A toy company supplies large retail chains, which review their ranges every year and return whole lots for a few faults. It needs a remote-controlled robot dinosaur for children from six, a tyrannosaur that drives about the floor at home. Every one of 200,000 toys a year must go together the same way, with nothing to set or match on the line.

The child steers it with a handset, which is supplied separately. It drives forward and back, turns on the spot either way, speaks, and lights up its face. The arms can be posed by hand and stay where they are put. The tail sways sideways as the toy turns, but never drags on the floor. It runs on hard floors, over tile joints and rug edges, and will be picked up by the tail.

The maker moulds plastics and assembles by hand with screwdrivers, soldering irons, small presses and glue. It has no plastic welding. Its moulds may have slides, but no collapsing cores.

| Need | Target or limit |
|---|---|
| Length, width, height, tail straight | at most 400 x 145 x 220 mm |
| Mass with cells | at most 500 g |
| Supply | three AA cells (IEC R6, up to 14.5 x 50.5 mm), 4.5 V |
| Power, averaged over play | 4.5 W |
| Speed on a level floor at 4.5 V | at least 0.15 m/s |
| Full turn on the spot at 4.5 V | at most 2 s |
| Step, forward and back | 2 mm |
| Arm swing | at least 100 degrees |
| Radio range indoors | 15 m |
| Held level by a fist round the last 70 mm of the tail | nothing breaks |
| Electric toy safety, IEC 62115 | cells reached only with a tool; the cover's fastener stays with it |

**Design reasoning**

## What the floor and the child ask

I plan for 450 g, so the toy weighs 4.4 N. Two loads shape it.

- **A 2 mm step.** A 30 mm wheel meets the edge 7.5 mm ahead of its axle. With 1.87 N on each driven wheel, the climb takes 1.87 x 7.5 = 14 N mm a wheel, and a grip coefficient of 7.5 / 13 = 0.58.
- **The tail as a handle.** Held level by its end, the tail carries the whole weight on a lever of more than 160 mm.

## Choices that set the layout

| Question | Kept | Alternative | Why it loses |
|---|---|---|---|
| How it moves | wheels hidden in the feet | walking legs | a 30 mm stride needs 5 strides a second for 0.15 m/s |
| How it turns | a motor for each wheel | one motor, and a wheel that swivels in reverse | it turns one way only, and not on the spot |
| Reduction of 64:1 | three spur stages | single-start worm | 64 teeth of module 0.5 make a 32 mm gear, larger than the wheel |
| Rear support | sprung roller | fixed roller | with the toes on a 2 mm step, it lifts the tyres 0.95 mm off the floor |
| Tail joints | upright pins | ball joints | 180 mm of tail hangs from a height of 72 to 89 mm and drags |

The cells lie lengthwise between the wheels, low down. The gearbox straddles them, with both motors back to back above and the board behind the motors. The mouth is fixed open, because nothing in the brief needs a third motor.

## Standing on five points

The tyres run at x = 2 mm, two toe rollers at x = 53 and one rear roller at x = -44.3. I estimate the centre of mass 1 mm ahead of the axle and the rear spring at 0.3 N. The toe rollers then carry (4.4 x 1 + 0.3 x 46.3) / 51 = 0.36 N together, which leaves 3.7 N on the tyres. That holds for tyres 30 mm across. Stretched on their rims they stand up to 0.2 mm taller, which can lift the rear roller off the floor and put 4.3 N on them. The rollers skid sideways in a turn, so they are acetal and lightly loaded.

The rear roller's fork rises 3 mm. When the toes climb a step, the heel tips, 76 mm behind the axle and 4 mm up, sink by 76 / 51 of its height. They touch at a step of 2.7 mm, which is the toy's limit.

## From motor to floor

Each side has a 130-size motor that gives 1 mN m at 8,000 rpm. Stages of 9:36, 10:40 and 10:40 turn the wheel at 125 rpm, or 0.196 m/s.

- **Torque.** 1 x 64 x 0.7 = 45 N mm at the wheel, against 14 for the step. The tyre slips at about 0.9 x 1.87 x 15 = 25 N mm, so the floor can't stall the motor.
- **Teeth.** A child can hold a wheel. The stall gives 3.5 x 64 x 0.7 = 157 N mm, or 15.7 N on the last pair. With 2.7 mm of face and a form factor of 0.25, that is 47 MPa, below acetal's yield of about 65. The controller cuts a motor that draws over 0.55 A for 0.3 s.
- **Axle.** The tyre's middle overhangs the case by 4.9 mm: 1.87 x 4.9 / 1.53 = 6 MPa in the 2.5 mm steel.

The gear case parts on the plane of all the shafts, so each train is laid in whole. One moulding serves as both halves.

## Arms that stay and a tail that can't droop

Each arm turns on a 6.5 mm peg. A rubber ring of 1.5 mm cord, squeezed into 1.2 mm, gives the friction, estimated at 40 N mm. An arm of about 5 g needs under 2 N mm. A lug between two ribs ends the swing at 120 degrees.

The tail has four links. Its root turns 20 degrees each way in the rump, and the other three turn 39 to 48 degrees on steel pins until their rims meet the link ahead. Whether they swing freely as the toy turns is to be tested. The two small knuckles are held by 7.4 mm shanks. Lifting puts 4.4 x 162 = 713 N mm on the rear one, whose flatted section has a modulus of about 35 mm³: 20 MPa, half of what ABS yields at. That leaves out the notch at the sharp foot of the shank's flat, which must get a radius before release.

## A hollow body without collapsing cores

Legs, trunk, neck and head form one moulding a side, parted on the centre plane, so each half comes off a plain core, with two slides for the base's screw holes. Five screws from the right close it. A lip along ten stretches of the seam keeps the edges in line. The base closes the soles and carries the drive, cells and board, so all of it can be fitted in the open.

| Pieces | Material | Process |
|---|---|---|
| Body, armour, arms, teeth, back plate, leg caps, feet, base, door, gear case, wheels | ABS | injection moulding, 1.5 to 2 mm walls, draft |
| Tail root, sleeves and knuckles | ABS | injection moulding, with slides where bores need them |
| Tail tip | PP | injection moulding, one slide for its core |
| Eyes, tongue | clear blue PC | injection moulding, gated on hidden flanges |
| Gears, rollers, fork | acetal | injection moulding; gears and rollers pin gated |
| Tyres | TPE | injection moulding, stripped off the plug |
| Axles | C10C steel | cold heading, knurled, nickel plated |
| Contacts; springs | spring steel | stamping; coiling; both plated |
| Board; aerial | FR4; copper | etched; bent and tinned |

Motors, lamps, speaker, switch, plugs, pins, rings and screws are bought. The board's electronic components are not drawn.

## Cells, wires and radio

The bay is 56 x 44.6 mm inside, and three of the largest cells side by side take 43.5 mm. Two hooks and one screw hold the door. The screw's 1.9 mm neck turns in a 2.1 mm hole that its M2.5 thread can't fall through.

Four plugs, no two alike, serve supply and switch, motors, speaker, and lamps. A small one can still enter a wider socket, but leaves part of it empty. That stays open: the speaker and motor plugs must change to series of their own, so that each enters only its own socket. The six lamp leads run up the neck in notches of the left half, clear of the closing seam. A 31 mm wire serves as a quarter-wave aerial at 2.4 GHz.

## Building and opening it

1. Fit the insert, contacts, switch, rear fork and board to the base, then the finished gearbox.
2. Screw the left half to the base. Lay in speaker, tongue, teeth, lamp harness and tail from the open right side.
3. Close the right half, glue in the right eye's lamp through the open crown, and snap on the back plate.
4. Fit the armour with its glued eyes, the leg caps, heels, toe rollers and toes.
5. Load the cells and close the door.

For service, the door, toes, toe rollers and heels come off with a screwdriver. The back plate's hooks can't be reached from outside, so the body isn't made to be reopened. The eyes and leg caps are glued and stay on.

## Check against the brief

| Target | Verdict |
|---|---|
| Size | met: about 357 x 127 x 199 mm |
| Mass | not shown yet: 450 g is planned, against 500 g at most; the masses of all pieces have to be added up |
| Supply | met: three AA cells, 4.5 V |
| 4.5 W average | to be tested: motors 4.05, lamps and logic 0.5 and speaker 0.5 W make 5.05 W before losses with all at rated load, but the floor can't load the motors so far. The tyres slip at 0.9 x 4.3 / 2 x 15 = 29 N mm at most, which takes 29 / (64 x 0.7) = 0.65 mN m and about 0.35 A a motor: 2 x 0.35 x 4.5 + 1 = 4.15 W before losses |
| Speed | met by calculation: 0.196 m/s |
| Full turn | met by calculation: a 96 mm track takes 1.5 s; skidding rollers add a little |
| 2 mm step | clearance met, up to 2.7 mm; grip to be tested |
| Arm swing | met: 120 degrees; friction to be tested |
| Radio range | to be tested |
| Held by the tail | to be tested: the last joint is the weak spot, with 20 MPa in the rear knuckle's shank, about 6 x 735 / (2 x 9.8²) = 23 MPa at the ends of its pin's hole, and 18 MPa in the holes of the softer PP tip |
| Cell access | met: captive screw |
| 200,000 a year | not met yet: the speaker and motor plugs must change, so that no plug has to be matched to its socket. The moulded, headed or stamped pieces suit the number; line time not costed |

The other weak spots are the low heels, which cap the step, and the gear case, only 3.15 mm above the floor. Both have to be tried on rug edges, and the heels raised if they catch.

design.py (build123d, millimetres) builds the pieces and their assembly, and ends with product, the parts list, where each made piece names the folder of its shop programs. Its other words: bodies: what moves as one, the first standing still; joins: how the copies of a body hold; joints: a tree, each at 0 in the pose drawn; holds_by: the pair that keeps a setting, or hand, or load; stops: copies that meet at the end of a range; couples: gears, screws, belts and cables; rolls: how it runs on the floor; springs: their two ends; cables: drawn only; order: each copy with the way it comes from, and how far; show: about six seconds of the product at work; along: threaded on before the wire is fixed; yearly: how many are made in a year; spec: the ratings, loads, sizes and flows of such a product; drives: what moves each axis. Part 1 of 3:

FILE: design.py
"""Remote-controlled robot tyrannosaur. X runs forward, Y to its left, Z up from the floor.

Half shells are drawn lying in their mould: X forward, Y up, Z out from the centre plane.
"""
import math
from bisect import bisect
from collections import namedtuple
from functools import cache
from itertools import accumulate

from build123d import *


# ---- Moulding
WALL, THIN = 2.0, 1.5
DRAFT, LEAST_DRAFT = 1.5, 0.7
PLAY, RUNNING = 0.2, 0.12       # between mouldings, and round a steel shaft

# ---- Tapping screws of 2.3 and their bosses
SCREW_D, HEAD_D, HEAD_H = 2.3, 4.4, 1.9
PILOT, CLEAR, WELL, WELL_WALL, BOSS = 1.9, 2.6, 5.0, 1.3, 4.8
SPIGOT, SEAT = 1.2, 3.2                    # a boss passes the parting by SPIGOT; the screw's head bears at SEAT
MEET = 10                                  # where a half is deep, a tube passes the parting by so much, and meets a short boss
WASHER_D, WASHER_HOLE, WASHER_T = 9, 3.2, 0.8
PIN_D, PIN_L = 2, 14                       # the pins of gears and tail tip
GROOVE_RISE, GROOVE_LIP = 0.1, 0.4         # ISO 8742: how much thicker it is across the lips of its three grooves, and a lip's width

# ---- Body
# Lofted masses. A row is a section: two points of the side outline, half width, fullness
TORSO = [(-59, 88.5, -59, 49.5, 32, 3), (-55, 92, -55, 47.5, 35, 3), (-45, 95, -45, 45, 38, 3.1), (-25, 97.5, -17, 36, 40.5, 3.3),
         (-5, 99, 25, 30, 42, 3.8), (8, 102, 45, 52, 34.5, 3.1), (17.5, 108, 54, 78, 26.5, 2.7), (27, 116, 59, 102, 23.5, 2.7),
         (37, 128, 62, 122, 21, 2.7), (46, 146, 65, 140, 18, 2.5)]
FOOT = [(-53, 4, 40, 4, 63, 10), (-53.5, 15, 38.5, 15, 63.5, 10), (-50, 25, 32, 25, 63, 9), (-47, 37, 21.5, 37, 61.8, 7),
        (-46.5, 48, 11, 48, 59.3, 6), (-41, 60, 2, 60, 50, 4.5), (-35, 72, -5, 72, 33, 3.5)]
FOOT_BOW = 0.13                                      # the crown of the leg's outer face
APRON = [(-56, 4, -30, 4, 21, 7), (-56.5, 16, -30, 16, 21, 7), (-53, 26, -30, 26, 21.5, 7), (-50.8, 38, -30, 38, 22, 7), (-51, 55, -30, 55, 22, 7)]
# Swellings: corners round the side outline, crown, half width, fullness
THIGH = [(-57, 53), (-49, 66), (-29.5, 79), (-10.5, 90.8), (17, 90.8), (24, 71), (14, 48.5), (-10, 47.5), (-38, 48.5)], (-6, 66), 57.8, 6.5
SKULL = [(40.5, 133), (37, 160), (44, 182), (66, 184), (88, 180), (90, 150), (78, 128), (56, 120)], (64, 155), 25.5, 2.7
SNOUT = [(68, 146), (68, 181), (90, 182.5), (117, 181), (127, 168), (127, 148), (110, 145), (90, 145)], (88, 163), 20.5, 3.2
CHEEK = [(57, 169), (78, 170), (95, 166), (96, 151), (80, 142), (58, 143)], (72, 157), 29, 4.5
# Faceted blocks through points (x, height, half width)
JAW = [(61, 131, 21.5), (72, 117, 23.5), (66, 146, 22), (84, 146, 22.5), (85, 128, 24), (98, 132, 20), (112, 128, 15), (115.5, 122.3, 10), (111, 122, 15.5), (93, 123.5, 21)]
CHIN = [(74, 116.5, 19), (80, 129, 21), (84, 117.5, 21), (96, 114, 17), (97, 126, 18.5), (110.5, 120.5, 11), (108, 124, 13)]
JAW_STEP, JAW_STEP_H = [(71, 115.8), (78, 124.5), (80.5, 127.8), (85.5, 128.6), (91, 123.6), (103, 122.8), (103, 110), (71, 110)], 0.8      # the jaw's plate ends in a stepped edge
JAW_POCKET = 103, 108, 121.8, 123.6, -1, 12          # it joins the hollows of chin and jaw: x, height and half width, each from and to
JAW_TIP, JAW_TIP_Y = [(107, -2), (106.5, 10.5), (104, 11.5), (103.8, 18), (112, 18), (112, -2)], (118, 126)      # the jaw's solid tip from above, and its heights
# Side outlines of the three chest plates
CHEST = [[(36, 46), (47, 46), (56.5, 56), (59.5, 77), (57, 79), (44, 79)],
         [(42, 72), (54.5, 72), (63, 94), (63, 106), (48, 106)], [(48, 99), (59, 99), (65.5, 112), (67, 133), (52, 133)]]
CHEST_HALF = 14.5, 13, 12
SPIKES = [(11.3, 103.8, 30), (21, 110.8, 41), (30.5, 120, 52), (40.3, 142.5, 104), (39, 159.5, 86)]      # place and slope of the spine
SPIKE = [(-3.6, -1.5, 5.2), (-3, 4.2, 3.4), (5, -0.6, 4), (4.6, -2.5, 4.6)]      # one spike, faceted
SOLE, SOLE_T = 7, 2                                  # the lower edge of the legs, and the base's thickness
HEM = [(-47, SOLE), (-55, 17)]                       # the lower edge rises to the back
MOUTH = [(132, 154.5), (99, 154.5), (92, 150), (82, 146), (82, 143), (91, 134), (96, 128), (132, 121.5)]
BROW_LINE, NAPE_LINE, NAPE_HALF, BROW_X = 164, 174, 14, 84.5      # where the armour ends
NOSTRIL = 113, 168.5
# The screws of the two halves: x, height, and how far out the left skin lies
LONG_SCREWS = [(17, 98.5, 23.4), (-46, 41, 21.5), (78, 122, 22.6)]
SHORT_SCREWS = [(*NOSTRIL, 9.5), (49, 55, 14.5)]
# A lip of the left half lies in a rebate of the right along these stretches of the seam
LIPS = [((4, 101), (39.5, 132)), ((40.2, 143), (41.2, 169)), ((88, 182), (126, 159)), ((100.5, 115.2), (106.5, 118.2)), ((83, 115), (93, 113.6)),
        ((63, 96), (63, 102)), ((58.6, 82.5), (62.2, 92)), ((40.3, 43), (30, 32)), ((29.5, 28), (38.8, 13)), ((-55.2, 20), (-51.2, 34))]
LIP, LIP_H, LIP_LEAD = (1.05, 1.9), 1.2, 0.3         # its two faces under the skin, its height and its lead-in
EMBLEM, EMBLEM_D, EMBLEM_Z = (-5, 72.5), 25, (58.6, 59.2)      # tops of disc and slashes
# Each slash: one end, its upper arc, the other end, its lower arc
SLASHES = [[(-5.5, 8.8), (2, 7), (8.5, 2.2), (1.5, 4.4)], [(-9.3, 4.3), (0, 2), (7.6, -5), (-0.8, -1.2)], [(-9, -1), (-1.5, -3.6), (3, -9.6), (-3.4, -6.4)]]
CAP, CAP_D, CAP_STEM, CAP_Z = (-13, 44.5), 12, 8, 59.8
VENTS, VENT_HALF = (62, 66, 70, 74), 8               # sound slots in the chest
SPEAKER, SPEAKER_D, SPEAKER_RIM = (41, 72), 28, 2.6
SOLE_SCREWS = [(-40, 43.5), (28.5, 43.5)]            # x, half spacing
SHELF_T, SHELF_BOSS = 2.2, 6.8                       # the shelves for the base screws and their bosses
LEAD_RIBS, LEAD_NOTCH = [(26, 86, 50), (45, 119, 54)], (1, 6.5)      # ribs for the lamps' leads: place and slope; their notch in the left half

# ---- Head armour: faceted blocks through points (x, height, half width), and outlines with a radius at each corner
ARMOUR = [[(39.6, 160, 16), (47.5, 160, 24), (58, 160, 28), (80, 160, 25.5), (41.2, 176, 1), (42.5, 176, 14), (52, 178, 20), (78, 178, 19)],
          [(51.5, 170, 19), (52.5, 185.5, 17), (55.5, 188, 14.5), (75, 188.3, 10), (78, 185.5, 13), (85, 184.5, 7), (85.5, 170, 14)],
          [(58, 184.3, 14), (59, 181, 24.5), (65, 182, 27), (74, 188.6, 11.5), (83, 183, 19), (86, 182.5, 12), (84, 160, 27.6), (61, 160, 29), (86.7, 160, 21.5)]]
NOSE_STRIP = [(82, 178, 9.5), (82, 185, 7.5), (111, 177, 7.5), (110.5, 181.6, 6)]
NAPE = [(41.5, 174.3, 0), (39, 184.3, 2.5), (56, 185, 0), (56, 174.3, 0)]
SIDE_HORN = [(48.5, 168.5, 20), (48, 173.5, 20.5), (50, 171, 24), (56, 180, 23), (62, 180.5, 27.6), (57, 171, 30), (62, 165, 29), (54, 165.2, 25.5), (64.5, 172, 28.6)]
HORNS = [[(62.5, 184, 0), (63, 198.8, 1.5), (76, 197.6, 11), (82, 184, 0)], [(85, 181, 0), (85.5, 194.2, 1.5), (97, 192.8, 9), (104, 181, 0)]]
HORN_HALF = 4.5
STRAP = [(52.5, 166), (49.3, 156.5), (50.5, 149), (61, 149), (59.7, 156), (61.5, 166)]
STRAP_Z, CHEEK_SCREW = 26.5, (55.2, 158)             # the strap's inner face, and its screw
HINGE, HINGE_D, HINGE_Z = (56.5, 143.5), 18, 31      # the cover of the fixed jaw's hinge
EYE = [(72.8, 177), (79, 181.6), (81.6, 174.2), (78.5, 170.6)]
EYE_FACE, EYE_SLANT, BEZEL = 24.3, (0.33, 0.33, 0.88), (1.7, 0.1)      # the lens's face, and the rim round it: width, and how far it stands beyond that face
EYE_LAMP, EYE_SEAT, LAMP_HOLE = (77.7, 176), 16, 3.2      # for a 3 mm LED
LAMP_TAB, LAMP_TAB_Z = (74, 81.4, 179.5), (13.1, 14.6)    # a tab on the skull carries it: back, front, top; inner and outer face
ARMOUR_PEGS, ARMOUR_SCREW = [(68.5, 191.5), (90.5, 187)], (66.5, 177, 27.3)      # they join its halves, the screw from the left

# ---- Mouth
GULLET, TONGUE_Y, TONGUE_L, TONGUE_D = 89, 138.5, 20, (11, 7)      # the tongue's root; its height, length and section
UPPER_TEETH = [(1.5, 15.3, 4.5), (6.5, 14.6, 6.5), (11.5, 13, 4.5), (16, 10.5, 4), (19.3, 6.6, 4), (20.8, 2.3, 4)]      # along, across, height
LOWER_TEETH = [(1.5, 14.8, 7), (5.6, 13.6, 7), (9.6, 11.6, 7), (12.6, 7.6, 6.6), (14, 2.6, 6.6)]
UPPER_AT, LOWER_AT, JAW_SLOPE = (100.3, 154.5), (98, 127.64), 10.2
STEM = 2, 8, 1.5                                     # a tooth row's stem: from, to, half width

# ---- Back plate
# Its edge from the side and from above; a third number is a corner radius
PLATE_SIDE = [(-64, 83.5, 0), (-28, 83, 0), (-12, 92.8, 12), (-1, 95, 12), (9.5, 94.6, 0)]
PLATE_PLAN = [(-52, -45), (-58.4, -29), (-34.7, 0, 44), (-58.4, 29), (-52, 45), (9.2, 45), (9.2, 31), (0, 0, 100), (9.2, -31), (9.2, -45)]
PLATE_BASE, PLATE_T = 81, 1.6
PLATE_CREASE, PLATE_BEVEL = (-37, 0, 98), 20         # from the crease it slopes down to the tail
FIN = [(-33.2, 4.6, 95), (-32, 2.7, 110), (-28, 2.6, 110), (3, 1.9, 101.7), (4, 3, 97)]      # x, half width, height
FIN_ROOM = [(-26.8, 2.4, 97), (-26.5, 1.1, 107.6), (-10.8, 0.8, 103.5), (-10.5, 1.7, 98)]
FIN_HOLE, FIN_HOLE_D = -24.5, 1.8
PLATE_PEGS = [(-29.5, 96.6, 108), (-7, 98.4, 102.2)]      # x, the seat of its collar on the back, and the top of its core
PLATE_PEG_L, COLLAR = 4, 7.4
HOOKS = [(-22.5, 4.2, 8), (-22.5, -8, -4.2), (0.5, -2.5, 2.5)]      # snap hooks: the x of its front, and from y to y
HOOK_T, HOOK_BARB, CATCH_Z = 1.3, 0.9, 88.5
CATCH_PLAY = 0.25                                    # between a barb and its rib, before the rib's draft
PORT_D, PORT_RIM, PORT_HOLE, PORT_Z = 16, 10, 4.1, (92.5, 96, 97.6)      # the upper bearing of the tail

# ---- Arms
SHOULDER, SHOULDER_Z = (34, 103.3), 35
SHOULDER_RINGS = [(14.2, 1.5, 10), (13.4, 1.25, 20), (12.3, 0.7, 29), (11, 0, SHOULDER_Z)]      # radius, offset, height
HUB_D, HUB_STEP, HUB_H = 18.5, 13, (3.6, 7)          # the hub's two steps
# About the shoulder: the upper arm's outline, the forearm's sections, each finger's outline and thickness
UPPER_ARM = [(-3.5, -4), (4, 1.5), (17, -10.5), (10.5, -26)]
FOREARM = [(9.8, -22, 11.6, -24, 2.8, 2.6), (13, -9, 22, -21, 8.5, 2.6), (22, 5, 34, -15.5, 11.5, 2.6), (32, 8, 42, -11, 11.5, 2.6),
           (44, 2.5, 48, -7, 8.5, 2.6), (50, -2, 51, -5.5, 4.5, 2.6)]
FINGERS = [([(47, 0), (52, -3), (41.5, -26.5), (37.5, -25), (39, -17)], 5.5), ([(49, 0), (54, -4), (50.5, -20), (46.5, -19), (45, -8)], 3)]
ARM_PEG, ARM_BORE, RING_CORD, RING_GAP = 6.5, 6.8, 1.5, 1.2
ARM_STOP, STOP_SPAN, STOP_H, STOP_RIB = (3.8, 7.3), 60, 1.8, 2      # a lug on the shoulder: radii, angle, height; and the hub's ribs
ARM_RANGE, LEFT_ARM_POSE = (-28, 92), -22

# ---- Tail. Links: length, gap from the rim ahead to the pivot, set-back of its own rim, radii of knuckle and lugs, height of the knuckle
TAIL_X = -51
BALL = 28, 51.2, 92, 2.2                             # the root: radius, bottom, top, fullness
# Sections of the sleeves, as for the body
ROOT = [(-7, 50.5, -7, 96, 27.5, 2.3), (-19, 54, -19, 97.5, 26.5, 2.3), (-29, 61.5, -29, 99.5, 22, 2.3), (-37, 68, -37, 100, 17, 2.3)]
ROOT_PLAN = [(-9.6, -2, 0), (-9.9, 4.6, 4), (-19.2, 30, 0), (-60, 30, 0), (-60, -2, 0)]      # its rim from above, which is its stop
SLEEVES = [[(5, 70, 5, 98, 14.3, 2.1), (-6, 70, -6, 98, 14.3, 2.1), (-18, 73, -18, 98, 12.6, 2.1), (-30.5, 75, -30.5, 98, 11.5, 2.1)],
           [(5, 75.8, 5, 97.8, 11, 2.1), (-5, 75.8, -5, 97.8, 11, 2.1), (-17, 79.2, -17, 97.4, 9.4, 2.1), (-28.5, 81.4, -28.5, 96.8, 7.8, 2.1)]]
# The round room in each: x, height of its middle, radius
SLEEVE_CORES = [[(7, 84, 13), (-6, 84, 12.8), (-18, 85.4, 11), (-28.3, 86.3, 9.9)], [(7, 86.8, 9.65), (-5, 86.8, 9.45), (-17, 88.3, 7.65), (-26.3, 88.95, 6.45)]]
Link = namedtuple("Link", "length gap back ball lug axis")
LINKS = [Link(44, 0, 0, 0, 0, 71.6), Link(36, 7, 2.5, 12.1, 4.8, 84), Link(33, 5.5, 2, 8.9, 4.8, 86.8), Link(69, 4.5, 1, 5.1, 4.2, 89)]
TAIL_FINS = [(-33, 99.6, 12), (-25, 97.8, 13), (-23, 96.8, 11)]      # rear foot of each sleeve's fin, and its length
ROOT_SCREW, ROOT_TUBE = (-2, 72, 27.9), 7.2
KNUCKLE_SCREW = (3.4, 82, 11.3)
PIVOT_D, PIVOT_L, LUG_T = 2.5, (28, 22), 2.25        # the sleeves turn on steel pins, in closed eyes
PIN_RING = 2.1, 4.9                                  # where the big knuckle grips its pin, above its middle
BACK_WALL, BULKHEAD = 2.2, (9, 10.3)                 # the root's back wall, and a second wall ahead of it
CROSS, CROSS_T, CROSS_BAR = (11, 4.5), 2.5, (2.4, 5.4, 7)      # the big knuckle's cross: length, half height; half thickness; its bar from, to, half height
SHANK_D, SHANK_L, SHANK_FLAT = 7.4, 6.5, 3           # the two small knuckles are screwed into a cup by a flatted shank
TIP = [(LINKS[3].lug, 7, 0), (-8, 7, 0), (-30, 4.7, 1.5), (-67, 2.1, 4)]   # x, radius, rise
TAIL_POSE = 5, -11, 27, 39
ROOT_RANGE = 20

# ---- Feet
KEEL = -54.6, 17                                     # the base between the heels: back, half width
TOE_Y, TOE_PITCH, TOE_RIM = 34, 12.5, 5.5
CLAWS = [(-TOE_PITCH, 43.5, 72, 28), (0, 47, 74.5, 33.5), (TOE_PITCH, 43.5, 72, 28)]      # y, root, tip, height
HEEL_PEG = 5                                         # two pegs beside the heel's screw
TOE_SCREWS = 44, TOE_PITCH / 2
HEEL_Y, HEEL_RIM, HEEL = SOLE_SCREWS[0][1], 4, (-53, -74, 18.4)      # root, tip, height
HEEL_BAND, HEEL_BAND_H = (3.6, 2), 0.6               # a raised band down its back: half width at root and tip
ROLLER_D, ROLLER_W, ROLLER_PIN, TOE_ROLLER, REAR_ROLLER = 16, 5, 10, 53, -44.3
ROLLER_GAP = ROLLER_W / 2 + 0.3                      # half the room between what carries its pin
# The rear roller's fork slides in a tower of the base against a light spring, so the tyres keep the floor at a step
FORK, FORK_Z, FORK_STEM, FORK_TRAVEL = (3.4, 5.1), (5.2, 16.5, 18), 4.6, 3      # half length and width; its foot, and its bridge from, to
FORK_SPRING_D, FORK_WIRE, FORK_FITTED, FORK_FREE = 6.2, 0.35, 7, 8.5
TOWER_TOP = FORK_Z[2] + FORK_FITTED + THIN

# ---- Drive: sizes along the axle count from the centre plane
AXLE_X, WHEEL_D, WHEEL_FROM, WHEEL_W, RIM_D = 2, 30, 44.1, 8, 25
RIM_RING, TYRE_STRETCH = (26.4, 2), 0.5              # the ring that keeps the tyre on: diameter, width; and how much smaller the tyre's bore is
AXLE_D, AXLE_L, SHAFT_FROM = 2.5, 21.5, 29
JOURNAL, AXLE_COLLAR = (2, 7.4), (4, 0.8)            # the axle's thin inner end, and the collar that its gear is pressed up to: diameter, length
GEAR_HUB, THRUST_RING = 5.6, (3.3, 0.15)             # a ring on the hub's end runs against the case, and the gate's scar lies behind it
MODULE, BACKLASH, SHIFT = 0.5, 0.12, 0.3
STAGES = (9, 36), (10, 40), (10, 40)                 # teeth of pinion and wheel
SECOND_Y = MODULE * sum(STAGES[2]) / 2
FIRST_Y = SECOND_Y + MODULE * sum(STAGES[1]) / 2
MOTOR_Y = FIRST_Y + MODULE * sum(STAGES[0]) / 2
RATIO = math.prod(wheel / pinion for pinion, wheel in STAGES)
MOTOR_D, MOTOR_FLATS, MOTOR_L = 20.1, 15.1, 25       # size 130, outline of FA-130
MOTOR_NOSE, MOTOR_TAIL = (6.15, 1.7), (10, 2.3)      # its two bearing bosses: diameter, length
MOTOR_SHAFT, SHAFT_L, SHAFT_FLAT = 2, 9.4, 0.6       # diameter, length before the face, and how far its flat lies from the axis
SHAFT_WHOLE = 38
MOTOR_FACE = SHAFT_WHOLE - SHAFT_L + 0.4             # the motors stand back to back, with 0.8 between their shafts
CASE_ROOM, CASE_STEPS, CASE_END = 30.5, (34.5, 37.7), 41.7      # inner and outer walls of the gear chambers
CASE_FOOT = 11.85                                    # its flat underside, below the axle
PINION_AT, FIRST_AT, SECOND_AT, OUTPUT_AT = (30.9, 34.1), (31.3, 33.8, 37.5), (34.5, 36.9, 41.5), (37.6, 40.7)      # where their teeth begin and end
CASE_SCREWS, CASE_FLANGE = [(14, MOTOR_Y + 14.6), (14, MOTOR_Y - 14.6)], 2.2
EAR_Y, EAR_X, EAR_T = 34, 16.5, 2                    # the case's ears on the base

# ---- Supply and board
CELL_D, CELL_L, CELL_PITCH, CELL_Z = 14.3, 50.3, 14.7, 16.2      # IEC R6, size AA
BAY = -34, 22, 22.3, 23.8                            # inside: back, front, half width, roof
STRIP, CONTACT_Z, SPRING_D, SPRING_WIRE, SPRING_FREE = 0.4, (11, BAY[3]), 5.6, 0.5, 8.8
DIMPLE, DIMPLE_H, BARB = 3, 0.4, 0.36                # a dimple meets the cell's pip or centres its spring
SPRING_L = BAY[1] - BAY[0] - CELL_L - 2 * STRIP - DIMPLE_H
END_CONTACT, TAB, CONTACT_HOLE = 11.6, (3, 6), 1.5
BRIDGE_CONTACT = END_CONTACT + CELL_PITCH
DOOR_T, DOOR_SLIDE, DOOR_SCREW, DOOR_HOOK = 1.6, 2.4, 28, CELL_PITCH / 2
DOOR_THREAD, INSERT_D, INSERT_L = 2.5, 3.5, 4        # an M2.5 screw in a brass insert; 3.5 is the hole that it is sold for
DOOR_NECK, DOOR_HOLE = (1.9, 6), 2.1                 # the screw's neck turns in a hole that its thread can't pass: captive, to IEC 62115
INSERT_Z = SOLE + DOOR_NECK[1]
SWITCH_AT, SWITCH_Z, SWITCH_HOLES, SWITCH_TRAVEL = (-24.5, -42), 13.5, 15, 3
BOARD, BOARD_T, BOARD_CORNER, BOARD_AT = (35, 56), 1.6, 1.5, (-24.5, 0, 32)
BOARD_HOLES = [(13.5, -18.8), (13.5, 18.8)]
BOARD_PROPS = [(-8, -20.5), (-8, 20.5)]
# No two plugs are alike, and each stands free at a side edge: x, y, turn, ways, series
SOCKETS = {"supply": (-9, -24.5, 0, 4, "XH"), "motor": (5, -24.5, 0, 4, "PH"), "speaker": (7, 24.5, 180, 2, "PH"), "lamp": (-6, 24.5, 180, 6, "PH")}
PLUG_SERIES = {"XH": (2.5, 2.45, 2.875, 7), "PH": (2, 1.95, 2.25, 6)}      # JST: pitch, end beyond the last pin, half depth, height
AERIAL, AERIAL_D, AERIAL_L = (-15, 15), 0.6, 31      # a quarter wave at 2.4 GHz
AERIAL_FOOT, AERIAL_BEND = BOARD_T + 0.8, (8, 3, 50)      # its bend: height, radius, angle


# ================================================================ Shapes that many pieces share
Moulding = namedtuple("Moulding", "skin hollow pegs", defaults=[()])      # outer form, the room in it, and what passes the parting


def tan(degrees):
    return math.tan(math.radians(degrees))


def polar(radius, degrees):
    return radius * math.cos(math.radians(degrees)), radius * math.sin(math.radians(degrees))


def quarter(n, count):
    """Points at even steps on a quarter outline from (1, 0) to (0, 1). n: 2 is a circle, 3 full, 6 nearly square."""
    fine = [(math.cos(t) ** (2 / n), math.sin(t) ** (2 / n)) for t in (k * math.pi / 800 for k in range(400))] + [(0, 1)]
    run = [0, *accumulate(math.dist(a, b) for a, b in zip(fine, fine[1:]))]
    out = []
    for s in (run[-1] * k / count for k in range(count)):
        i = bisect(run, s) - 1
        f = (s - run[i]) / (run[i + 1] - run[i])
        out.append(tuple(a + (b - a) * f for a, b in zip(fine[i], fine[i + 1])))
    return out + [(0, 1)]


def arch(a, b, high, n, lean, sink=0.0, bow=0.0):
    """A section that stands on the chord a to b of the parting and rises along Z. Its flanks lean in, and bow crowns its top."""
    centre, half = (a + b) / 2, (b - a) / 2
    lean = min(lean * high / half.length, 0.5)
    flank = [(1, 0), *((min(u * 1.004, 1), min(v * 1.004, 1)) for u, v in quarter(n, 9)[1:-1])]
    flank[1] = (1, flank[1][1] * 0.6)
    poles = [(-u, v) for u, v in flank] + [(0, (3 - flank[-1][1]) / 2)] + flank[::-1]
    poles = [centre + half * u * (1 - lean * v) + Vector(0, 0, (high + sink) * v * (1 - bow * u * u) - sink) for u, v in poles]
    return Wire([Edge.make_bspline(poles, [0] * 3 + list(range(17)) + [16] * 3, 3), Edge.make_line(poles[-1], poles[0])])


def even(rows, count):
    """Rows at even steps, on curves that pass through the given ones and never overshoot them."""
    steps = [math.dist(a[:5], b[:5]) for a, b in zip(rows, rows[1:])]
    rates = [[(v - u) / h for u, v in zip(a, b)] for a, b, h in zip(rows, rows[1:], steps)]
    slopes = [rates[0], *([2 * p * q / (p + q) if p * q > 0 else 0 for p, q in zip(a, b)] for a, b in zip(rates, rates[1:])), rates[-1]]
    out = []
    for i in range(count):
        s, k = i * sum(steps) / (count - 1), 0
        while k < len(steps) - 1 and s > steps[k]:
            s, k = s - steps[k], k + 1
        t, h = s / steps[k], steps[k]
        out.append([(1 + 2 * t) * (1 - t) ** 2 * a + t * (1 - t) ** 2 * h * p + t * t * (3 - 2 * t) * b + t * t * (t - 1) * h * q
                    for a, b, p, q in zip(rows[k], rows[k + 1], slopes[k], slopes[k + 1])])
    return out


def trunk(rows, wall=0.0, count=8, bow=0.0):
    """Half of a limb, lofted through its rows. With a wall: the room inside it, which reaches 1 past the parting."""
    rows, sections = even(rows, count), []
    for k, (x0, y0, x1, y1, high, n) in enumerate(rows):
        before, after = rows[max(k - 1, 0)], rows[min(k + 1, count - 1)]
        a, b = Vector(x0, y0), Vector(x1, y1)
        across = (b - a).normalized()
        runs = [Vector(after[i] - before[i], after[i + 1] - before[i + 1]) for i in (0, 2)]
        steep = [min(1 / run.normalized().cross(across).length, 2) for run in runs]
        rise = min(math.hypot(1, 2 * (after[4] - before[4]) / sum(run.cross(across).length for run in runs)), 2)
        sections.append(arch(a + across * wall * steep[0], b - across * wall * steep[1], high - wall * rise, n, tan(DRAFT) * max(steep), wall > 0, bow))
    return Solid.make_loft(sections)


def turn_of(points):
    return math.copysign(1, sum(a.cross(b).Z for a, b in zip(points, points[1:] + points[:1])))


def inset(corners, by):
    """The corners of an outline whose sides have all moved inward."""
    points, out = [Vector(*c[:2]) for c in corners], []
    for a, p, b in zip(points[-1:] + points[:-1], points, points[1:] + points[:1]):
        m, n = (Vector(0, 0, turn_of(points)).cross(d.normalized()) for d in (p - a, b - p))
        out.append(p + (m + n) * (by / (1 + m.dot(n))))
    return out


def cushion(corners, crown, high, n, wall=0.0):
    """A swelling that is lofted through its contours, from a rounded outline on the parting up to its crown."""
    poles, crown, foot = inset(corners, wall), Vector(*crown), -(wall > 0)
    reach, rise, sections = min((p - crown).length for p in poles), high - wall - foot, []
    for s, v in quarter(n, 9)[:-1]:
        s *= 1 - v * min(tan(DRAFT) * rise / reach, 0.3)
        ring = [crown + (p - crown) * s + Vector(0, 0, foot + rise * v) for p in poles]
        sections.append(Wire([Edge.make_bspline(ring, range(len(ring) + 1), 3, periodic=True)]))
    return Solid.make_loft(sections)


def outline(corners, z=0.0, by=0.0, r=0.0):
    """A closed outline at height z, moved inward by by. A corner is (x, y) with the radius r, or (x, y, its own radius)."""
    points, edges, ends = inset(corners, by), [], []
    for a, p, b, corner in zip(points[-1:] + points[:-1], points, points[1:] + points[:1], corners):
        u, v, p, radius = (a - p).normalized(), (b - p).normalized(), p + Vector(0, 0, z), corner[2] if len(corner) > 2 else r
        if not radius:
            ends.append((p, None, p))
            continue
        radius, half = max(radius + by * turn_of(points) * math.copysign(1, u.cross(v).Z), 0.3), math.radians(u.get_angle(v)) / 2
        ends.append((p + u * (radius / math.tan(half)), p + (u + v).normalized() * (radius / math.sin(half) - radius), p + v * (radius / math.tan(half))))
    for (a, middle, b), (c, _, _) in zip(ends, ends[1:] + ends[:1]):
        edges += [] if middle is None else [Edge.make_three_point_arc(a, middle, b)]
        edges.append(Edge.make_line(b, c))
    return Wire(edges)


def prism(corners, z0, z1, draft=1.0, by=0.0, r=0.0, edge=0.0):
    """An outline drawn from z0 to z1. It narrows by the draft on the way, and edge bevels its far end."""
    if not draft:
        return Solid.extrude(Face(outline(corners, z0, by, r)), (0, 0, z1 - z0))
    far = by + tan(draft) * abs(z1 - z0)
    levels = [(z0, by), (z1 - edge, far), (z1, far + edge)] if edge else [(z0, by), (z1, far)]
    return Solid.make_loft([outline(corners, z, b, r) for z, b in levels], ruled=True)


def rect(x0, x1, y0, y1):
    return [(x0, y0), (x1, y0), (x1, y1), (x0, y1)]


def slab(x0, x1, y0, y1, z0, z1, draft=0.0, r=0.0):
    return prism(rect(x0, x1, y0, y1), z0, z1, draft, r=r)


def post(x, y, d, z0, z1, draft=LEAST_DRAFT):
    """A round post of diameter d at z0, which narrows by the draft toward z1."""
    plane, high = Plane((x, y, z0), x_dir=(1, 0, 0), z_dir=(0, 0, z1 - z0)), abs(z1 - z0)
    return Solid.make_cone(d / 2, d / 2 - tan(draft) * high, high, plane) if draft else Solid.make_cylinder(d / 2, high, plane)


def rod(a, b, d):
    """A round bar from a to b."""
    way = Vector(b) - Vector(a)
    return Solid.make_cylinder(d / 2, way.length, Plane(a, x_dir=(0, 0, -1) if abs(way.Z) < 1e-9 else None, z_dir=way))


def along_y(solid):
    """What was drawn along Z, laid along Y: its outline then lies in X and Z."""
    return solid.rotate(Axis.X, 90).mirror(Plane.XZ)


def along_x(solid):
    """What was drawn along Z, laid along X: its outline then lies in Y and Z."""
    return solid.rotate(Axis((0, 0, 0), (1, 1, 1)), 120)


def faceted(points, wall=0.0, floor=0.0):
    """A block with flat facets through the points, whose flanks run down to the parting with draft. With a wall: its room."""
    centre = sum((Vector(*p[:2]) for p in points), Vector()) / len(points)
    feet = [Vector(*p[:2]) + (Vector(*p[:2]) - centre).normalized() * (p[2] - floor + 2) * tan(3) + Vector(0, 0, floor - 2) for p in points]
    with BuildPart() as hull:
        ConvexPolyhedron([*points, *feet])
    solid = slab(-300, 300, -300, 300, floor - (wall > 0), 200)
    for face in hull.faces():
        if face.normal_at().Z > -0.99:
            solid = solid.split(Plane(face.center() - face.normal_at() * wall, z_dir=face.normal_at()), Keep.BOTTOM)
    return solid


def blend(form, radius):
    """Rounds the crease that the last swelling has left on the form."""
    fillet([edge for edge in form.edges(Select.NEW) if edge.position_at(0.5).Z > 0.05], radius)


def moulded(form, mirrored=False):
    """The piece that a moulding gives: its skin less its hollow, and its pegs."""
    with BuildPart() as piece:
        add(form.skin)
        add(form.hollow, mode=Mode.SUBTRACT)
        if form.pegs:
            add(list(form.pegs))
        if mirrored:
            mirror(about=Plane.XY, mode=Mode.REPLACE)
    return piece.part


def dowel(x, y, d, z0, z1, edge=0.4, draft=0.0):
    """A round peg from z0, whose end at z1 is chamfered."""
    shoulder = z1 - math.copysign(edge, z1 - z0)
    return post(x, y, d, z0, shoulder, draft).fuse(post(x, y, d - 2 * tan(draft) * abs(shoulder - z0), shoulder, z1, 45))


def seat_hole(x, y, d, z0, z1, edge=0.3):
    """A hole from its mouth at z0 to z1, with a lead-in. It is drawn on 1 outside the mouth."""
    way = math.copysign(1, z1 - z0)
    return post(x, y, d, z0, z1, 0).fuse(dowel(x, y, d + 2 * edge, z0 - way, z0 + way * edge, edge))


def screw_hole(x, y, reach=1):
    return post(x, y, CLEAR, SEAT + 0.5, -reach, -0.6)


def screw_well(x, y, wall=WELL_WALL):
    """The head's side of a screwed pair of halves: the well, the boss round it, and the hole in its floor."""
    return post(x, y, WELL, SEAT, 70, -LEAST_DRAFT), post(x, y, WELL + 2 * wall, -2, 70, -LEAST_DRAFT), screw_hole(x, y)


def screw_boss(x, y, skin, start=-2):
    """The thread's side: the boss, and its pilot hole, which is cored down to the wall."""
    return post(x, y, BOSS - 0.2, start, 70, -LEAST_DRAFT), post(x, y, PILOT, start - 0.1, skin - THIN, 0.5)


def screw_tube(x, y, d=BOSS + 0.2, reach=MEET):
    """It guides a long screw from the well's floor to the boss in the other half."""
    return post(x, y, d, 0, -reach).cut(screw_hole(x, y, reach + 1))


# ================================================================ Body: legs, trunk, neck and head in two halves
BEHIND_HEM = [(-80, -5), (80, -5), (80, SOLE), *HEM, (-80, HEM[1][1])]
LOWER_JAW = Pos(*LOWER_AT) * Rot(0, 0, -JAW_SLOPE)


def ball(grow=0.0):
    """Half of the tail's root, turned about its upright pivot."""
    radius, bottom, top, n = BALL
    middle, half = (bottom + top) / 2, (top - bottom) / 2
    meridian = arch(Vector(0, bottom - grow), Vector(0, top + grow), radius + grow, n, 0)
    whole = Solid.revolve(Face(meridian).rotate(Axis.Y, 180), 360, Axis.Y)
    return whole.intersect(slab(-60, 60, middle - 2 * half, middle + 2 * half, -(grow != 0), 60)).solid()


def jaw(wall):
    """The jaw's plate stands proud of the chin, down to a stepped edge."""
    block = faceted(JAW, wall)
    return block.cut(prism(JAW_STEP, 15, 30, -DRAFT, by=-wall * 0.7).cut(block.moved(Pos(0, 0, -JAW_STEP_H))))


@cache
def body_masses(wall):
    """The swellings of the body run together, with the mouth cut into them."""
    floor = -(wall > 0)
    rings = [Wire.make_circle(r - wall, Plane((SHOULDER[0] + off, SHOULDER[1] - off, z - wall))) for r, off, z in SHOULDER_RINGS]
    with BuildPart() as form:
        add(trunk(TORSO, wall, 14))
        for swelling, radius in ((cushion(*THIGH, wall), 5), (Solid.make_loft(rings), 4), (cushion(*SKULL, wall), 5)):
            add(swelling)
            if not wall:
                blend(form, radius)
        add(trunk(FOOT, wall, 9, FOOT_BOW))
        add([trunk(APRON, wall, 7), cushion(*SNOUT, wall), faceted(CHIN, wall)])
        add([prism(plate, floor, half - wall, 2, by=wall, edge=1.5 - wall / 2) for plate, half in zip(CHEST, CHEST_HALF)])
        add([cushion(*CHEEK, wall), jaw(wall)])
        add([prism(MOUTH, -2, 40, -DRAFT, by=2 * tan(DRAFT) - wall), slab(-70, TORSO[0][0] + 0.1 + wall, 44, 100, -2, 50, -0.7)], mode=Mode.SUBTRACT)
        add([prism(rect(76, GULLET, TONGUE_Y - 7.5, TONGUE_Y + 8), floor, 10.5 - wall, by=wall),
             prism(STRAP, floor, STRAP_Z - PLAY - wall, 0.5, by=0.1 + wall * 0.9), post(*HINGE, HINGE_D - 2 * wall, floor, STRAP_Z - PLAY - wall)])
    return form.part


def emblem():
    """A raised disc with three slashes."""
    disc, top = EMBLEM_Z
    slashes = [Face(Wire([Edge.make_three_point_arc(a, over, b), Edge.make_three_point_arc(b, under, a)])).moved(Pos(*EMBLEM, disc)) for a, over, b, under in SLASHES]
    return post(*EMBLEM, EMBLEM_D, disc, disc - 14, -12).fuse(*(Solid.extrude(slash, (0, 0, top - disc)) for slash in slashes))


def arm_stop():
    """A sector on the shoulder, under the arm's hub."""
    z0, z1 = SHOULDER_Z - 1, SHOULDER_Z + STOP_H
    ring = post(0, 0, 2 * ARM_STOP[1], z0, z1, 0).cut(post(0, 0, 2 * ARM_STOP[0], z0, z1, 0))
    wedge = prism([(0, 0), *(polar(HUB_D, 90 + way * STOP_SPAN / 2) for way in (-1, 1))], z0, z1, 0)
    return ring.intersect(wedge).solid().moved(Pos(*SHOULDER))


def seam_band(ends, faces, z, longer=0.0):
    """A band along a stretch of the seam, between two depths under the skin."""
    seam = body_masses(0).faces().filter_by(Plane.XY).sort_by(Axis.Z)[0].outer_wire()
    start, end = sorted(seam.param_at_point(seam.closest_points(Vertex(*point, 0))[0]) for point in ends)
    start, end = start - longer / seam.length, end + longer / seam.length
    steps = [start + (end - start) * k / 8 for k in range(9)]
    inward = Vector(0, 0, turn_of([seam.position_at(k / 40) for k in range(40)]))
    outer, inner = ([seam.position_at(u) + inward.cross(seam.tangent_at(u)) * depth + Vector(0, 0, z) for u in steps] for depth in faces)
    return Wire([Edge.make_spline(outer), Edge.make_line(outer[-1], inner[-1]), Edge.make_spline(inner[::-1]), Edge.make_line(inner[0], outer[0])])


def lip(ends):
    return Solid.make_loft([seam_band(ends, LIP, 0), seam_band(ends, (LIP[0] + LIP_LEAD, LIP[1]), -LIP_H)], ruled=True)


def rebate(ends):
    return Solid.extrude(Face(seam_band(ends, (LIP[0] - PLAY / 2, WALL + 0.6), -0.5, 0.6)), (0, 0, 0.5 + LIP_H + PLAY))


def lamp_tab():
    """It stands on the skull's rim behind the eye, and a floor ties it to the cheek."""
    (back_x, front_x, top), (inner, outer), rim = LAMP_TAB, LAMP_TAB_Z, BROW_LINE - PLAY - 0.3
    return slab(back_x, front_x, rim - 1, top, inner, outer, r=1).fuse(slab(back_x, front_x, rim - THIN, rim, inner, 27.5, 0.5))


@cache
def body_skin():
    brow = BROW_LINE - PLAY
    with BuildPart() as skin:
        add(body_masses(0))
        add([faceted(SPIKE).moved(Pos(x, y) * Rot(0, 0, slope)) for x, y, slope in SPIKES] + [emblem(), post(*CAP, CAP_D + 0.6, 56, CAP_Z, 3), arm_stop()])
        # The sole is open, and so is the crown under the armour, between whose flaps the nape stands up
        add([prism(BEHIND_HEM, -1, 70, -0.6), prism(rect(30, BROW_X, brow, 200), NAPE_HALF - PLAY, 40, -0.6),
             prism([(30, NAPE_LINE - 0.3), (46, NAPE_LINE - 0.3), (46, brow + 0.3), (BROW_X - 0.3, brow + 0.3), (BROW_X - 0.3, 199), (30, 199)], -1, NAPE_HALF, -0.6)], mode=Mode.SUBTRACT)
        add(lamp_tab())
        # Seats of the leg cap, and of the armour's screw cup and peg
        add([post(*CAP, CAP_D + 0.3, CAP_Z, 70, -3), post(*CHEEK_SCREW, WELL + 2.5, STRAP_Z - 3.6, 40, -0.5), post(*HINGE, 3.4, STRAP_Z - 3.3, 40, 0)], mode=Mode.SUBTRACT)
    return skin.part


def stem_notch(y0, y1):
    """The notch for a tooth row's stem, with a lead-in."""
    side = [(0.6, -1), (0.6, 0), (0.1, 0.6), (0.1, STEM[2] + 0.1)]
    return along_y(prism([(STEM[1] + x, z) for x, z in side] + [(STEM[0] - x, z) for x, z in side[::-1]], y0, y1, 0))


def lead_notch(x, y, slope):
    """It takes all six leads below the parting, and its mouth is flared."""
    half, deep = LEAD_NOTCH[0] / 2, LEAD_NOTCH[1]
    side = [(half + 1, -1), (half + 1, 0), (half + 0.06, 1.2), (half, deep)]
    return along_x(prism(side + [(-u, z) for u, z in side[::-1]], -2, 2, 0)).moved(Pos(x, y) * Rot(0, 0, slope))


@cache
def body_room():
    """The inside of a body half."""
    shelf, throat, (back_x, front_x, top) = SOLE + SOLE_T + 0.1, GULLET - WALL, LAMP_TAB
    rim, hooks = (SPEAKER[0] - SPEAKER_RIM - 0.1, SPEAKER[0] + 0.1), [(x, y) for x, _, y in HOOKS if y > 0]
    with BuildPart() as room:
        add(body_masses(WALL))
        add(slab(back_x - 1, front_x + 1, BROW_LINE, top + 1, -1, LAMP_TAB_Z[0], 1))
        # Chin and jaw share one hollow, which ends bluntly behind the jaw's tip
        add(slab(*JAW_POCKET, 1))
        add(along_y(prism(JAW_TIP, *JAW_TIP_Y, 0)), mode=Mode.SUBTRACT)
        # Where leg, thigh and trunk meet, their ridges give way to the gear case
        add([post(AXLE_X, WHEEL_D / 2 + MOTOR_Y, 9.5, 30, MOTOR_FACE + SHAFT_L + 2.2, 1), post(AXLE_X, WHEEL_D / 2 + FIRST_Y, 25, 25, CASE_STEPS[0] + THIN + 0.8, 1)])
        # Socket of the tail's root
        add(ball(0.8).moved(Pos(TAIL_X)).fuse(rod((TAIL_X, LINKS[0].axis + 2, 0), (TAIL_X, 100, 0), 2 * BALL[0] + 1.2)).intersect(slab(-90, TAIL_X + 15, 0, 120, -1, 40, 1)).solid())
        add([slab(-70, TAIL_X + 5, 46.8, BALL[1], -2, 30, -0.5),      # pad under the tail
             *(slab(x + 0.1, x + 1.3, CATCH_Z + CATCH_PLAY, 102, -2, 50, -0.5) for x, _ in hooks),      # ribs that the back plate's hooks catch under
             slab(back_x - 0.1, front_x + 0.1, BROW_LINE - PLAY - 0.3 - THIN, top + 0.1, LAMP_TAB_Z[0], 30, -0.6),      # the lamp's tab
             *(slab(*((x - 3.5, 45) if x > 0 else (x - 4.5, x + 3.5)), shelf, shelf + SHELF_T, z - 3.5, 66, -0.5) for x, z in SOLE_SCREWS),      # shelves for the base
             *(slab(x - BOSS / 2, x + BOSS / 2, shelf + 1, shelf + SHELF_BOSS, z - 3, 66, -0.5) for x, z in SOLE_SCREWS),
             *(slab(-0.5, 0.5, -4, 4, -2, 40, -0.5).moved(Pos(x, y) * Rot(0, 0, slope)) for x, y, slope in LEAD_RIBS),
             *(slab(SPEAKER[0] - 5.5, 60, y - 0.55, y + 0.55, 7.5, 45, -0.5) for y in (SPEAKER[1] - 9, SPEAKER[1] + 9)),      # ribs for the speaker
             *(rib for y in (TONGUE_Y - 3.9, TONGUE_Y + 3.9) for rib in (      # hooked ribs behind the tongue
                 slab(throat - 4.8, throat - 1.8, y - 0.8, y + 0.8, -2, 8, -0.5), slab(throat - 5, throat + 3, y - 1, y + 1, 7, 27, -0.5))),
             post(*SHOULDER, 11, SHOULDER_Z - 5, SHOULDER_Z, -1), post(*CAP, CAP_STEM + 3, CAP_Z - 4, CAP_Z, -1),
             post(*CHEEK_SCREW, WELL + 5, STRAP_Z - 5.2, 30, -1), post(*CHEEK_SCREW, BOSS, STRAP_Z - 10.5, 25, -1),
             post(*HINGE, 6.2, STRAP_Z - 4.8, 30, -1)], mode=Mode.SUBTRACT)
        add([rod((TAIL_X, 48, 0), (TAIL_X, 54, 0), PORT_HOLE),
             *(rod((x, y - PLATE_PEG_L - 1, 0), (x, y + 1, 0), BOSS + 0.3) for x, y, _ in PLATE_PEGS),
             *(rod((x, y, 0), (x, y + 1.6, 0), COLLAR + 0.6) for x, y, _ in PLATE_PEGS),
             *(slab(x - HOOK_T - HOOK_BARB - 0.3, x + 0.1, CATCH_Z - 1, 103, -1, half + 0.3, 0.5) for x, half in hooks),
             post(*EYE_LAMP, LAMP_HOLE, LAMP_TAB_Z[0] - 1, LAMP_TAB_Z[1], 0),
             rod((rim[0], SPEAKER[1], 0), (rim[1], SPEAKER[1], 0), SPEAKER_D + 0.2),
             along_y(prism([(rim[0] - 0.9, 7), (rim[1] + 0.9, 7), (rim[1] - 0.2, 9.2), (rim[0] + 0.2, 9.2)], SPEAKER[1] - 10.5, SPEAKER[1] + 10.5, 0)),      # lead-ins for speaker and tongue
             along_y(prism([(throat - 2.9, -0.5), (throat - 1, -0.5), (throat - 1, 3.3)], TONGUE_Y - 5, TONGUE_Y + 5, 0)),
             *(slab(50, 64, y - 0.9, y + 0.9, -1, VENT_HALF, 1) for y in VENTS),
             post(*SHOULDER, ARM_BORE, 25, SHOULDER_Z + 0.5, 0), post(*CAP, CAP_STEM, CAP_Z - 5, CAP_Z + 0.5, 0),
             post(*CHEEK_SCREW, PILOT, STRAP_Z - 3, STRAP_Z - 11),
             stem_notch(-1, 3).moved(Pos(*UPPER_AT)), stem_notch(-3, 1).moved(LOWER_JAW),
             tongue_seat(), slab(34, 46, SOLE - 2, SOLE + SOLE_T + 0.7, -1, TOE_Y + 9.6, 0.6)])      # the last lets the base out to the toes
    return room.part


def sole_pilots():
    """Upright pilot holes in the shelves that the base is screwed to."""
    return [rod((x, SOLE - 0.5, z), (x, SOLE + SOLE_T + SHELF_BOSS + 0.8, z), PILOT) for x, z in SOLE_SCREWS]


@cache
def body_form(right):
    """The screws go in from the right; each nostril is a well."""
    if right:
        wells, bosses, holes = map(list, zip(*(screw_well(x, y) for x, y, _ in LONG_SCREWS + SHORT_SCREWS)))
        holes += [seat_hole(x, y, BOSS, 0, SPIGOT) for x, y, _ in SHORT_SCREWS] + [rebate(ends) for ends in LIPS]
        pegs = [screw_tube(x, y) for x, y, _ in LONG_SCREWS]
    else:
        bosses, holes = map(list, zip(*(screw_boss(*screw) for screw in SHORT_SCREWS), *(screw_boss(*screw, MEET) for screw in LONG_SCREWS)))
        pegs = [dowel(x, y, BOSS - 0.4, 0.5, -SPIGOT).cut(pilot) for (x, y, _), pilot in zip(SHORT_SCREWS, holes)] + [lip(ends) for ends in LIPS]
        wells, bosses = [post(*SHORT_SCREWS[0][:2], WELL, SHORT_SCREWS[0][2], 30, -0.5)], bosses + [post(*NOSTRIL, WELL + 2.6, SHORT_SCREWS[0][2] - THIN, 30, -0.5)]
        bosses += [slab(0, 4, -1.5, 1.5, z, 22, -0.5).moved(Pos(x, y) * Rot(0, 0, way))      # ribs that tie two bosses to the wall beside them
                   for (x, y, _), z, way in ((SHORT_SCREWS[1], -2, -45), (LONG_SCREWS[1], MEET + 0.3, 180))]
        holes += [lead_notch(*rib) for rib in LEAD_RIBS]
    with BuildPart() as skin:
        add(body_skin())
        add(wells, mode=Mode.SUBTRACT)
    with BuildPart() as hollow:
        add(body_room())
        add(bosses, mode=Mode.SUBTRACT)
        add(holes)
    return Moulding(skin.part, hollow.part, pegs)


def body_half(right):
    with BuildPart() as half:
        add(moulded(body_form(right)))
        add(sole_pilots(), mode=Mode.SUBTRACT)
        if not right:
            mirror(about=Plane.XY, mode=Mode.REPLACE)
    return half.part


def make_body_right():
    return body_half(True)


def make_body_left():
    return body_half(False)


def make_leg_cap():
    with BuildPart() as cap:
        Cylinder(CAP_D / 2, 1.2, align=(Align.CENTER, Align.CENTER, Align.MIN))
        fillet(cap.edges().sort_by(Axis.Z)[-1], 0.7)
        add(post(0, 0, CAP_STEM - 0.2, 0, -3.6, 0))      # glued into the leg
        chamfer(cap.edges().sort_by(Axis.Z)[0], 0.3)
        add(post(0, 0, CAP_STEM - 2.6, -3.6, 0, 1), mode=Mode.SUBTRACT)
    return cap.part


# ================================================================ Head: armour, eyes, tongue, teeth
def eye_plane(proud=0.0):
    return Plane((*EYE_LAMP, EYE_FACE), z_dir=EYE_SLANT).offset(proud)


def armour_masses(wall):
    floor = -(wall > 0)
    with BuildPart() as form:
        add([faceted(block, wall) for block in (*ARMOUR, SIDE_HORN)])
        add([prism(NAPE, floor, 11 - wall, 2, by=wall, edge=1.5 - wall / 2)] + [prism(horn, floor, HORN_HALF - wall, 3, by=wall, edge=1 - wall / 2) for horn in HORNS])
    return form.part


@cache
def armour_skin():
    with BuildPart() as skin:
        add([armour_masses(0), faceted(NOSE_STRIP), prism(STRAP, 20, STRAP_Z + 0.3, 1, by=-0.25)])
        add(prism(EYE, EYE_SEAT, 32, 1, by=-BEZEL[0] - 0.2, r=1.5).split(eye_plane(BEZEL[1]), Keep.BOTTOM))      # the rim round the eye
        add(prism(rect(20, 120, 100, BROW_LINE), -1, 40, -0.6), mode=Mode.SUBTRACT)
        # Cheek strap with the cover of the jaw's hinge
        add([prism(STRAP, STRAP_Z, STRAP_Z + 2.4, 3, edge=0.6), post(*HINGE, HINGE_D, STRAP_Z, HINGE_Z - 0.8, 3), post(*HINGE, HINGE_D - 0.4, HINGE_Z - 0.8, HINGE_Z, 45),
             prism(rect(-7.2, 7.2, -2.4, 2.4), HINGE_Z - 1, HINGE_Z + 0.7, 8, r=1).moved(Pos(*HINGE) * Rot(0, 0, 38))])
        add([post(*HINGE, 3, STRAP_Z - 3, STRAP_Z + 1, -0.5), post(*CHEEK_SCREW, WELL + 2.2, STRAP_Z - 3.6, STRAP_Z + 0.5, -0.5)])      # peg and cup in the cheek
        add([post(HINGE[0] - 3.4, HINGE[1] - 2.6, 2.6, HINGE_Z, HINGE_Z + 1, 0), post(*CHEEK_SCREW, WELL - 0.3, STRAP_Z - 2.1, 40, -0.5)], mode=Mode.SUBTRACT)
    return skin.part


@cache
def armour_room():
    with BuildPart() as room:
        add(armour_masses(THIN))
        # It is open below, and lies over nape, cheek and snout
        add([slab(45, 68, 128, BROW_LINE + 0.7, -1, STRAP_Z, 0.6), slab(59, 66, 162, 173, -1, 26, 1), slab(30, 47, 150, NAPE_LINE + 0.2, -1, NAPE_HALF, 0.6),
             slab(42.7, 53, 170, 178, -1, 9.2, 1), slab(86.8, 100.6, 176, 183, -1, HORN_HALF - THIN - 0.1, 1),
             post(*HINGE, HINGE_D - 2 * THIN, STRAP_Z - 1, HINGE_Z - THIN, 3)])
        add(cushion(*SNOUT, -PLAY).fuse(cushion(*CHEEK, -PLAY)).intersect(slab(BROW_X - 1.2, 130, 160, 190, -1, 40, 0.6)).solid())
        add([post(*HINGE, 3, STRAP_Z - 3, HINGE_Z, -0.5), post(*CHEEK_SCREW, WELL + 2.2, STRAP_Z - 3.6, 30, -0.5),
             prism(EYE, EYE_SEAT, 30, -1, by=-1.3, r=1.5), *(post(x, y, 4.4, -2, 5, -1) for x, y in ARMOUR_PEGS)], mode=Mode.SUBTRACT)
        add([post(*CHEEK_SCREW, CLEAR, 20, STRAP_Z - 1.5, 0), prism(EYE, EYE_SEAT - 1, 30, 0.5, by=-0.2, r=1.5)])
    return room.part


@cache
def armour_form(right):
    """Two pegs in the horns line the halves up, and a screw from the left draws them together."""
    if right:
        boss, pilot = screw_boss(*ARMOUR_SCREW, MEET)
        return Moulding(armour_skin(), armour_room().cut(boss).fuse(pilot, *(seat_hole(x, y, 2 + PLAY, 0, 2.6) for x, y in ARMOUR_PEGS)))
    well, boss, hole = screw_well(*ARMOUR_SCREW[:2])
    return Moulding(armour_skin().cut(well), armour_room().cut(boss).fuse(hole), [screw_tube(*ARMOUR_SCREW[:2]), *(dowel(x, y, 2, 0.5, -2.2) for x, y in ARMOUR_PEGS)])

def make_armour_right():
    return moulded(armour_form(True))


def make_armour_left():
    return moulded(armour_form(False), mirrored=True)


def eye_lens(mirrored):
    """A plug whose face slants with the armour; its back goes over the lamp."""
    with BuildPart() as lens:
        add(prism(EYE, EYE_SEAT, 30, 0.5, by=-0.1, r=1.5))
        split(bisect_by=eye_plane(), keep=Keep.BOTTOM)
        chamfer(lens.faces().sort_by(Axis.Z)[-1].edges(), 0.5)
        add(prism(EYE, EYE_SEAT - 1.2, EYE_SEAT, 0, by=-0.9, r=1.5))
        add(seat_hole(*EYE_LAMP, LAMP_HOLE + 0.4, EYE_SEAT - 1.2, EYE_SEAT + 5), mode=Mode.SUBTRACT)
        if mirrored:
            mirror(about=Plane.XY, mode=Mode.REPLACE)
    return lens.part


def make_eye_right():
    return eye_lens(False)


def make_eye_left():
    return eye_lens(True)


def tongue_seat():
    wide, high = TONGUE_D
    seat = Wire.make_ellipse(wide / 2 + 0.15, high / 2 + 0.15, Plane((GULLET - WALL - 1, TONGUE_Y, 0), x_dir=(0, 0, -1), z_dir=(1, 0, 0)))
    return Solid.extrude(Face(seat), (WALL + 2, 0, 0))


def make_tongue():
    """It points along Z from the inside of the throat."""
    wide, high = TONGUE_D
    with BuildPart() as tongue:
        for k, size in enumerate((1, 0.83, 0.45)):
            with BuildSketch(Plane.XY.offset(k * (TONGUE_L + WALL) / 2)):
                Ellipse(wide / 2 * size, high / 2 * size)
        loft()
        fillet(tongue.faces().sort_by(Axis.Z)[-1].edges(), 0.9)
        add(slab(-6.6, 6.6, -4.6, 4.6, -1.5, 0, r=1))      # flange
        add(post(0, 0, LAMP_HOLE, -2, 4.5, 0), mode=Mode.SUBTRACT)
        add(post(0, 0, 2.6, 4.5, 18, 3), mode=Mode.SUBTRACT)
    return tongue.part


def tooth_row(teeth):
    """A palate with a row of pointed teeth round it, and a T under it that the jaws' halves close on."""
    row = [(x, -y) for x, y, _ in teeth] + [(x, y) for x, y, _ in teeth[::-1]]
    rim = [(0.8, row[0][1]), *row[1:-1], (0.8, row[-1][1])]
    with BuildPart() as piece:
        add(prism(rim, 0, 1.6, 0, by=-1.9))
        for k, (x, y, high) in enumerate(teeth):
            before, after = teeth[max(k - 1, 0)], teeth[k + 1] if k + 1 < len(teeth) else (x, -y)
            lean = math.degrees(math.atan2(after[1] - before[1], after[0] - before[0]))
            tooth = Solid.make_loft([outline(rect(-a, a, -b, b), z) for a, b, z in ((2.55, 1.5, 1), (2.3, 1.35, high - 3.6), (0.5, 0.5, high))] if high > 5
                                    else [outline(rect(-a, a, -b, b), z) for a, b, z in ((2.55, 1.5, 1), (0.5, 0.5, high))], ruled=True)
            add([tooth.moved(Pos(x, way * y) * Rot(0, 0, way * lean)) for way in (-1, 1)])
        add(slab(STEM[0], STEM[1], -STEM[2], STEM[2], -WALL - 1.6, 0))
        add(slab(STEM[0] + 1, STEM[1] - 1, -STEM[2] - 2, STEM[2] + 2, -WALL - 1.6, -WALL - PLAY))
        add(tooth_windows(), mode=Mode.SUBTRACT)
    return piece.part


def tooth_windows():
    return [slab(STEM[0] + 0.8, STEM[1] - 0.8, way * STEM[2], way * (STEM[2] + 2.2), -WALL - PLAY, 2) for way in (-1, 1)]


def make_upper_teeth():
    return tooth_row(UPPER_TEETH)


def make_lower_teeth():
    return tooth_row(LOWER_TEETH)


# ================================================================ Back plate
def back(grow):
    """The trunk's outside grown by so much, both sides, standing as on the floor."""
    half = trunk(TORSO, -grow, 14).moved(Location(Plane.XZ))
    bevel = Plane(PLATE_CREASE, z_dir=(-tan(PLATE_BEVEL), 0, 1)).offset(grow - PLAY - PLATE_T)
    return half.fuse(half.mirror(Plane.XZ)).intersect(slab(-58.6, 13, -60, 60, PLATE_BASE - 1, 120)).solid().split(bevel, Keep.BOTTOM)


def back_fin():
    with BuildPart() as fin:
        with BuildSketch(Plane.XZ):
            Polygon(*[(x, z) for x, _, z in FIN], align=None)
        extrude(amount=10, both=True)
        for way in (-1, 1):
            a, b, c = (Vector(x, way * y, z) for x, y, z in (FIN[0], FIN[1], FIN[3]))
            split(bisect_by=Plane(a, z_dir=(b - a).cross(c - a) * way), keep=Keep.BOTTOM)
        fillet([edge for edge in fin.edges() if edge.center().Z > 100], 0.9)
    return fin.part


def hook(x, y0, y1):
    """A snap hook under the plate, whose barb points forward."""
    tip, heel = CATCH_Z - 2.8, x - HOOK_T
    side = [(heel - 0.1, 104), (heel + 0.1, tip), (x - 0.3, tip), (x + HOOK_BARB, CATCH_Z - 0.4), (x + HOOK_BARB, CATCH_Z), (x, CATCH_Z), (x, 104)]
    return along_y(prism(side, y0 - 1, y1 + 1, 0)).intersect(slab(x - 5, x + 5, y0, y1, 104, tip - 1, 0.6)).solid()


@cache
def back_plate_form():
    with BuildPart() as skin:
        add(prism(PLATE_PLAN, PLATE_BASE, 106))
        add(back(PLAY + PLATE_T), mode=Mode.INTERSECT)
        add(back_fin())
        add(post(TAIL_X, 0, PORT_D, PORT_Z[0] - 0.2, PORT_Z[1] - 0.8, 1))
        add(post(TAIL_X, 0, PORT_D - 0.2, PORT_Z[1] - 0.8, PORT_Z[1], 50))
        add(post(TAIL_X, 0, PORT_RIM + 0.8, PORT_Z[1], PORT_Z[2], 25))
        add(post(FIN_HOLE, 0, FIN_HOLE_D, 106.5, 112, -1), mode=Mode.SUBTRACT)
    with BuildPart() as hollow:
        add(back(PLAY))
        add(along_y(prism([(-66, 78, 0), *PLATE_SIDE, (14, PLATE_SIDE[-1][1] - 0.2, 0), (14, 78, 0)], -55, 55, 0)))
        add(faceted([(x, way * y, z) for x, y, z in FIN_ROOM for way in (-1, 1)], floor=95))
        add(post(TAIL_X, 0, PORT_D - 0.8, PORT_Z[0], 100, -1), mode=Mode.SUBTRACT)
        add([post(TAIL_X, 0, PORT_HOLE + 0.1, 90, 100), post(TAIL_X, 0, PORT_HOLE + 1, PORT_Z[0], PORT_Z[0] + 0.6, 45), post(TAIL_X, 0, PORT_D + 1.5, 85, PORT_Z[0], 1)])
        for x, z, top in PLATE_PEGS:      # pegs through the back
            add([dowel(x, 0, BOSS + 0.1, z + 1, z - PLATE_PEG_L, draft=LEAST_DRAFT), post(x, 0, COLLAR, z, 110, -0.5)], mode=Mode.SUBTRACT)
            add(post(x, 0, CLEAR, z - PLATE_PEG_L - 1, top, 1))
        add([hook(*place) for place in HOOKS], mode=Mode.SUBTRACT)
    return Moulding(skin.part, hollow.part)


def make_back_plate():
    return moulded(back_plate_form())


# ================================================================ Arms
ARM_PEG_L = 5 + RING_GAP


def stop_rib(degrees, way):
    """A rib in the hub that meets the shoulder's lug when the arm has turned so far."""
    return slab(2, 8.5, way * 0.05, way * STOP_RIB, -2, 6, -LEAST_DRAFT).moved(Rot(0, 0, 90 + way * STOP_SPAN / 2 - degrees))
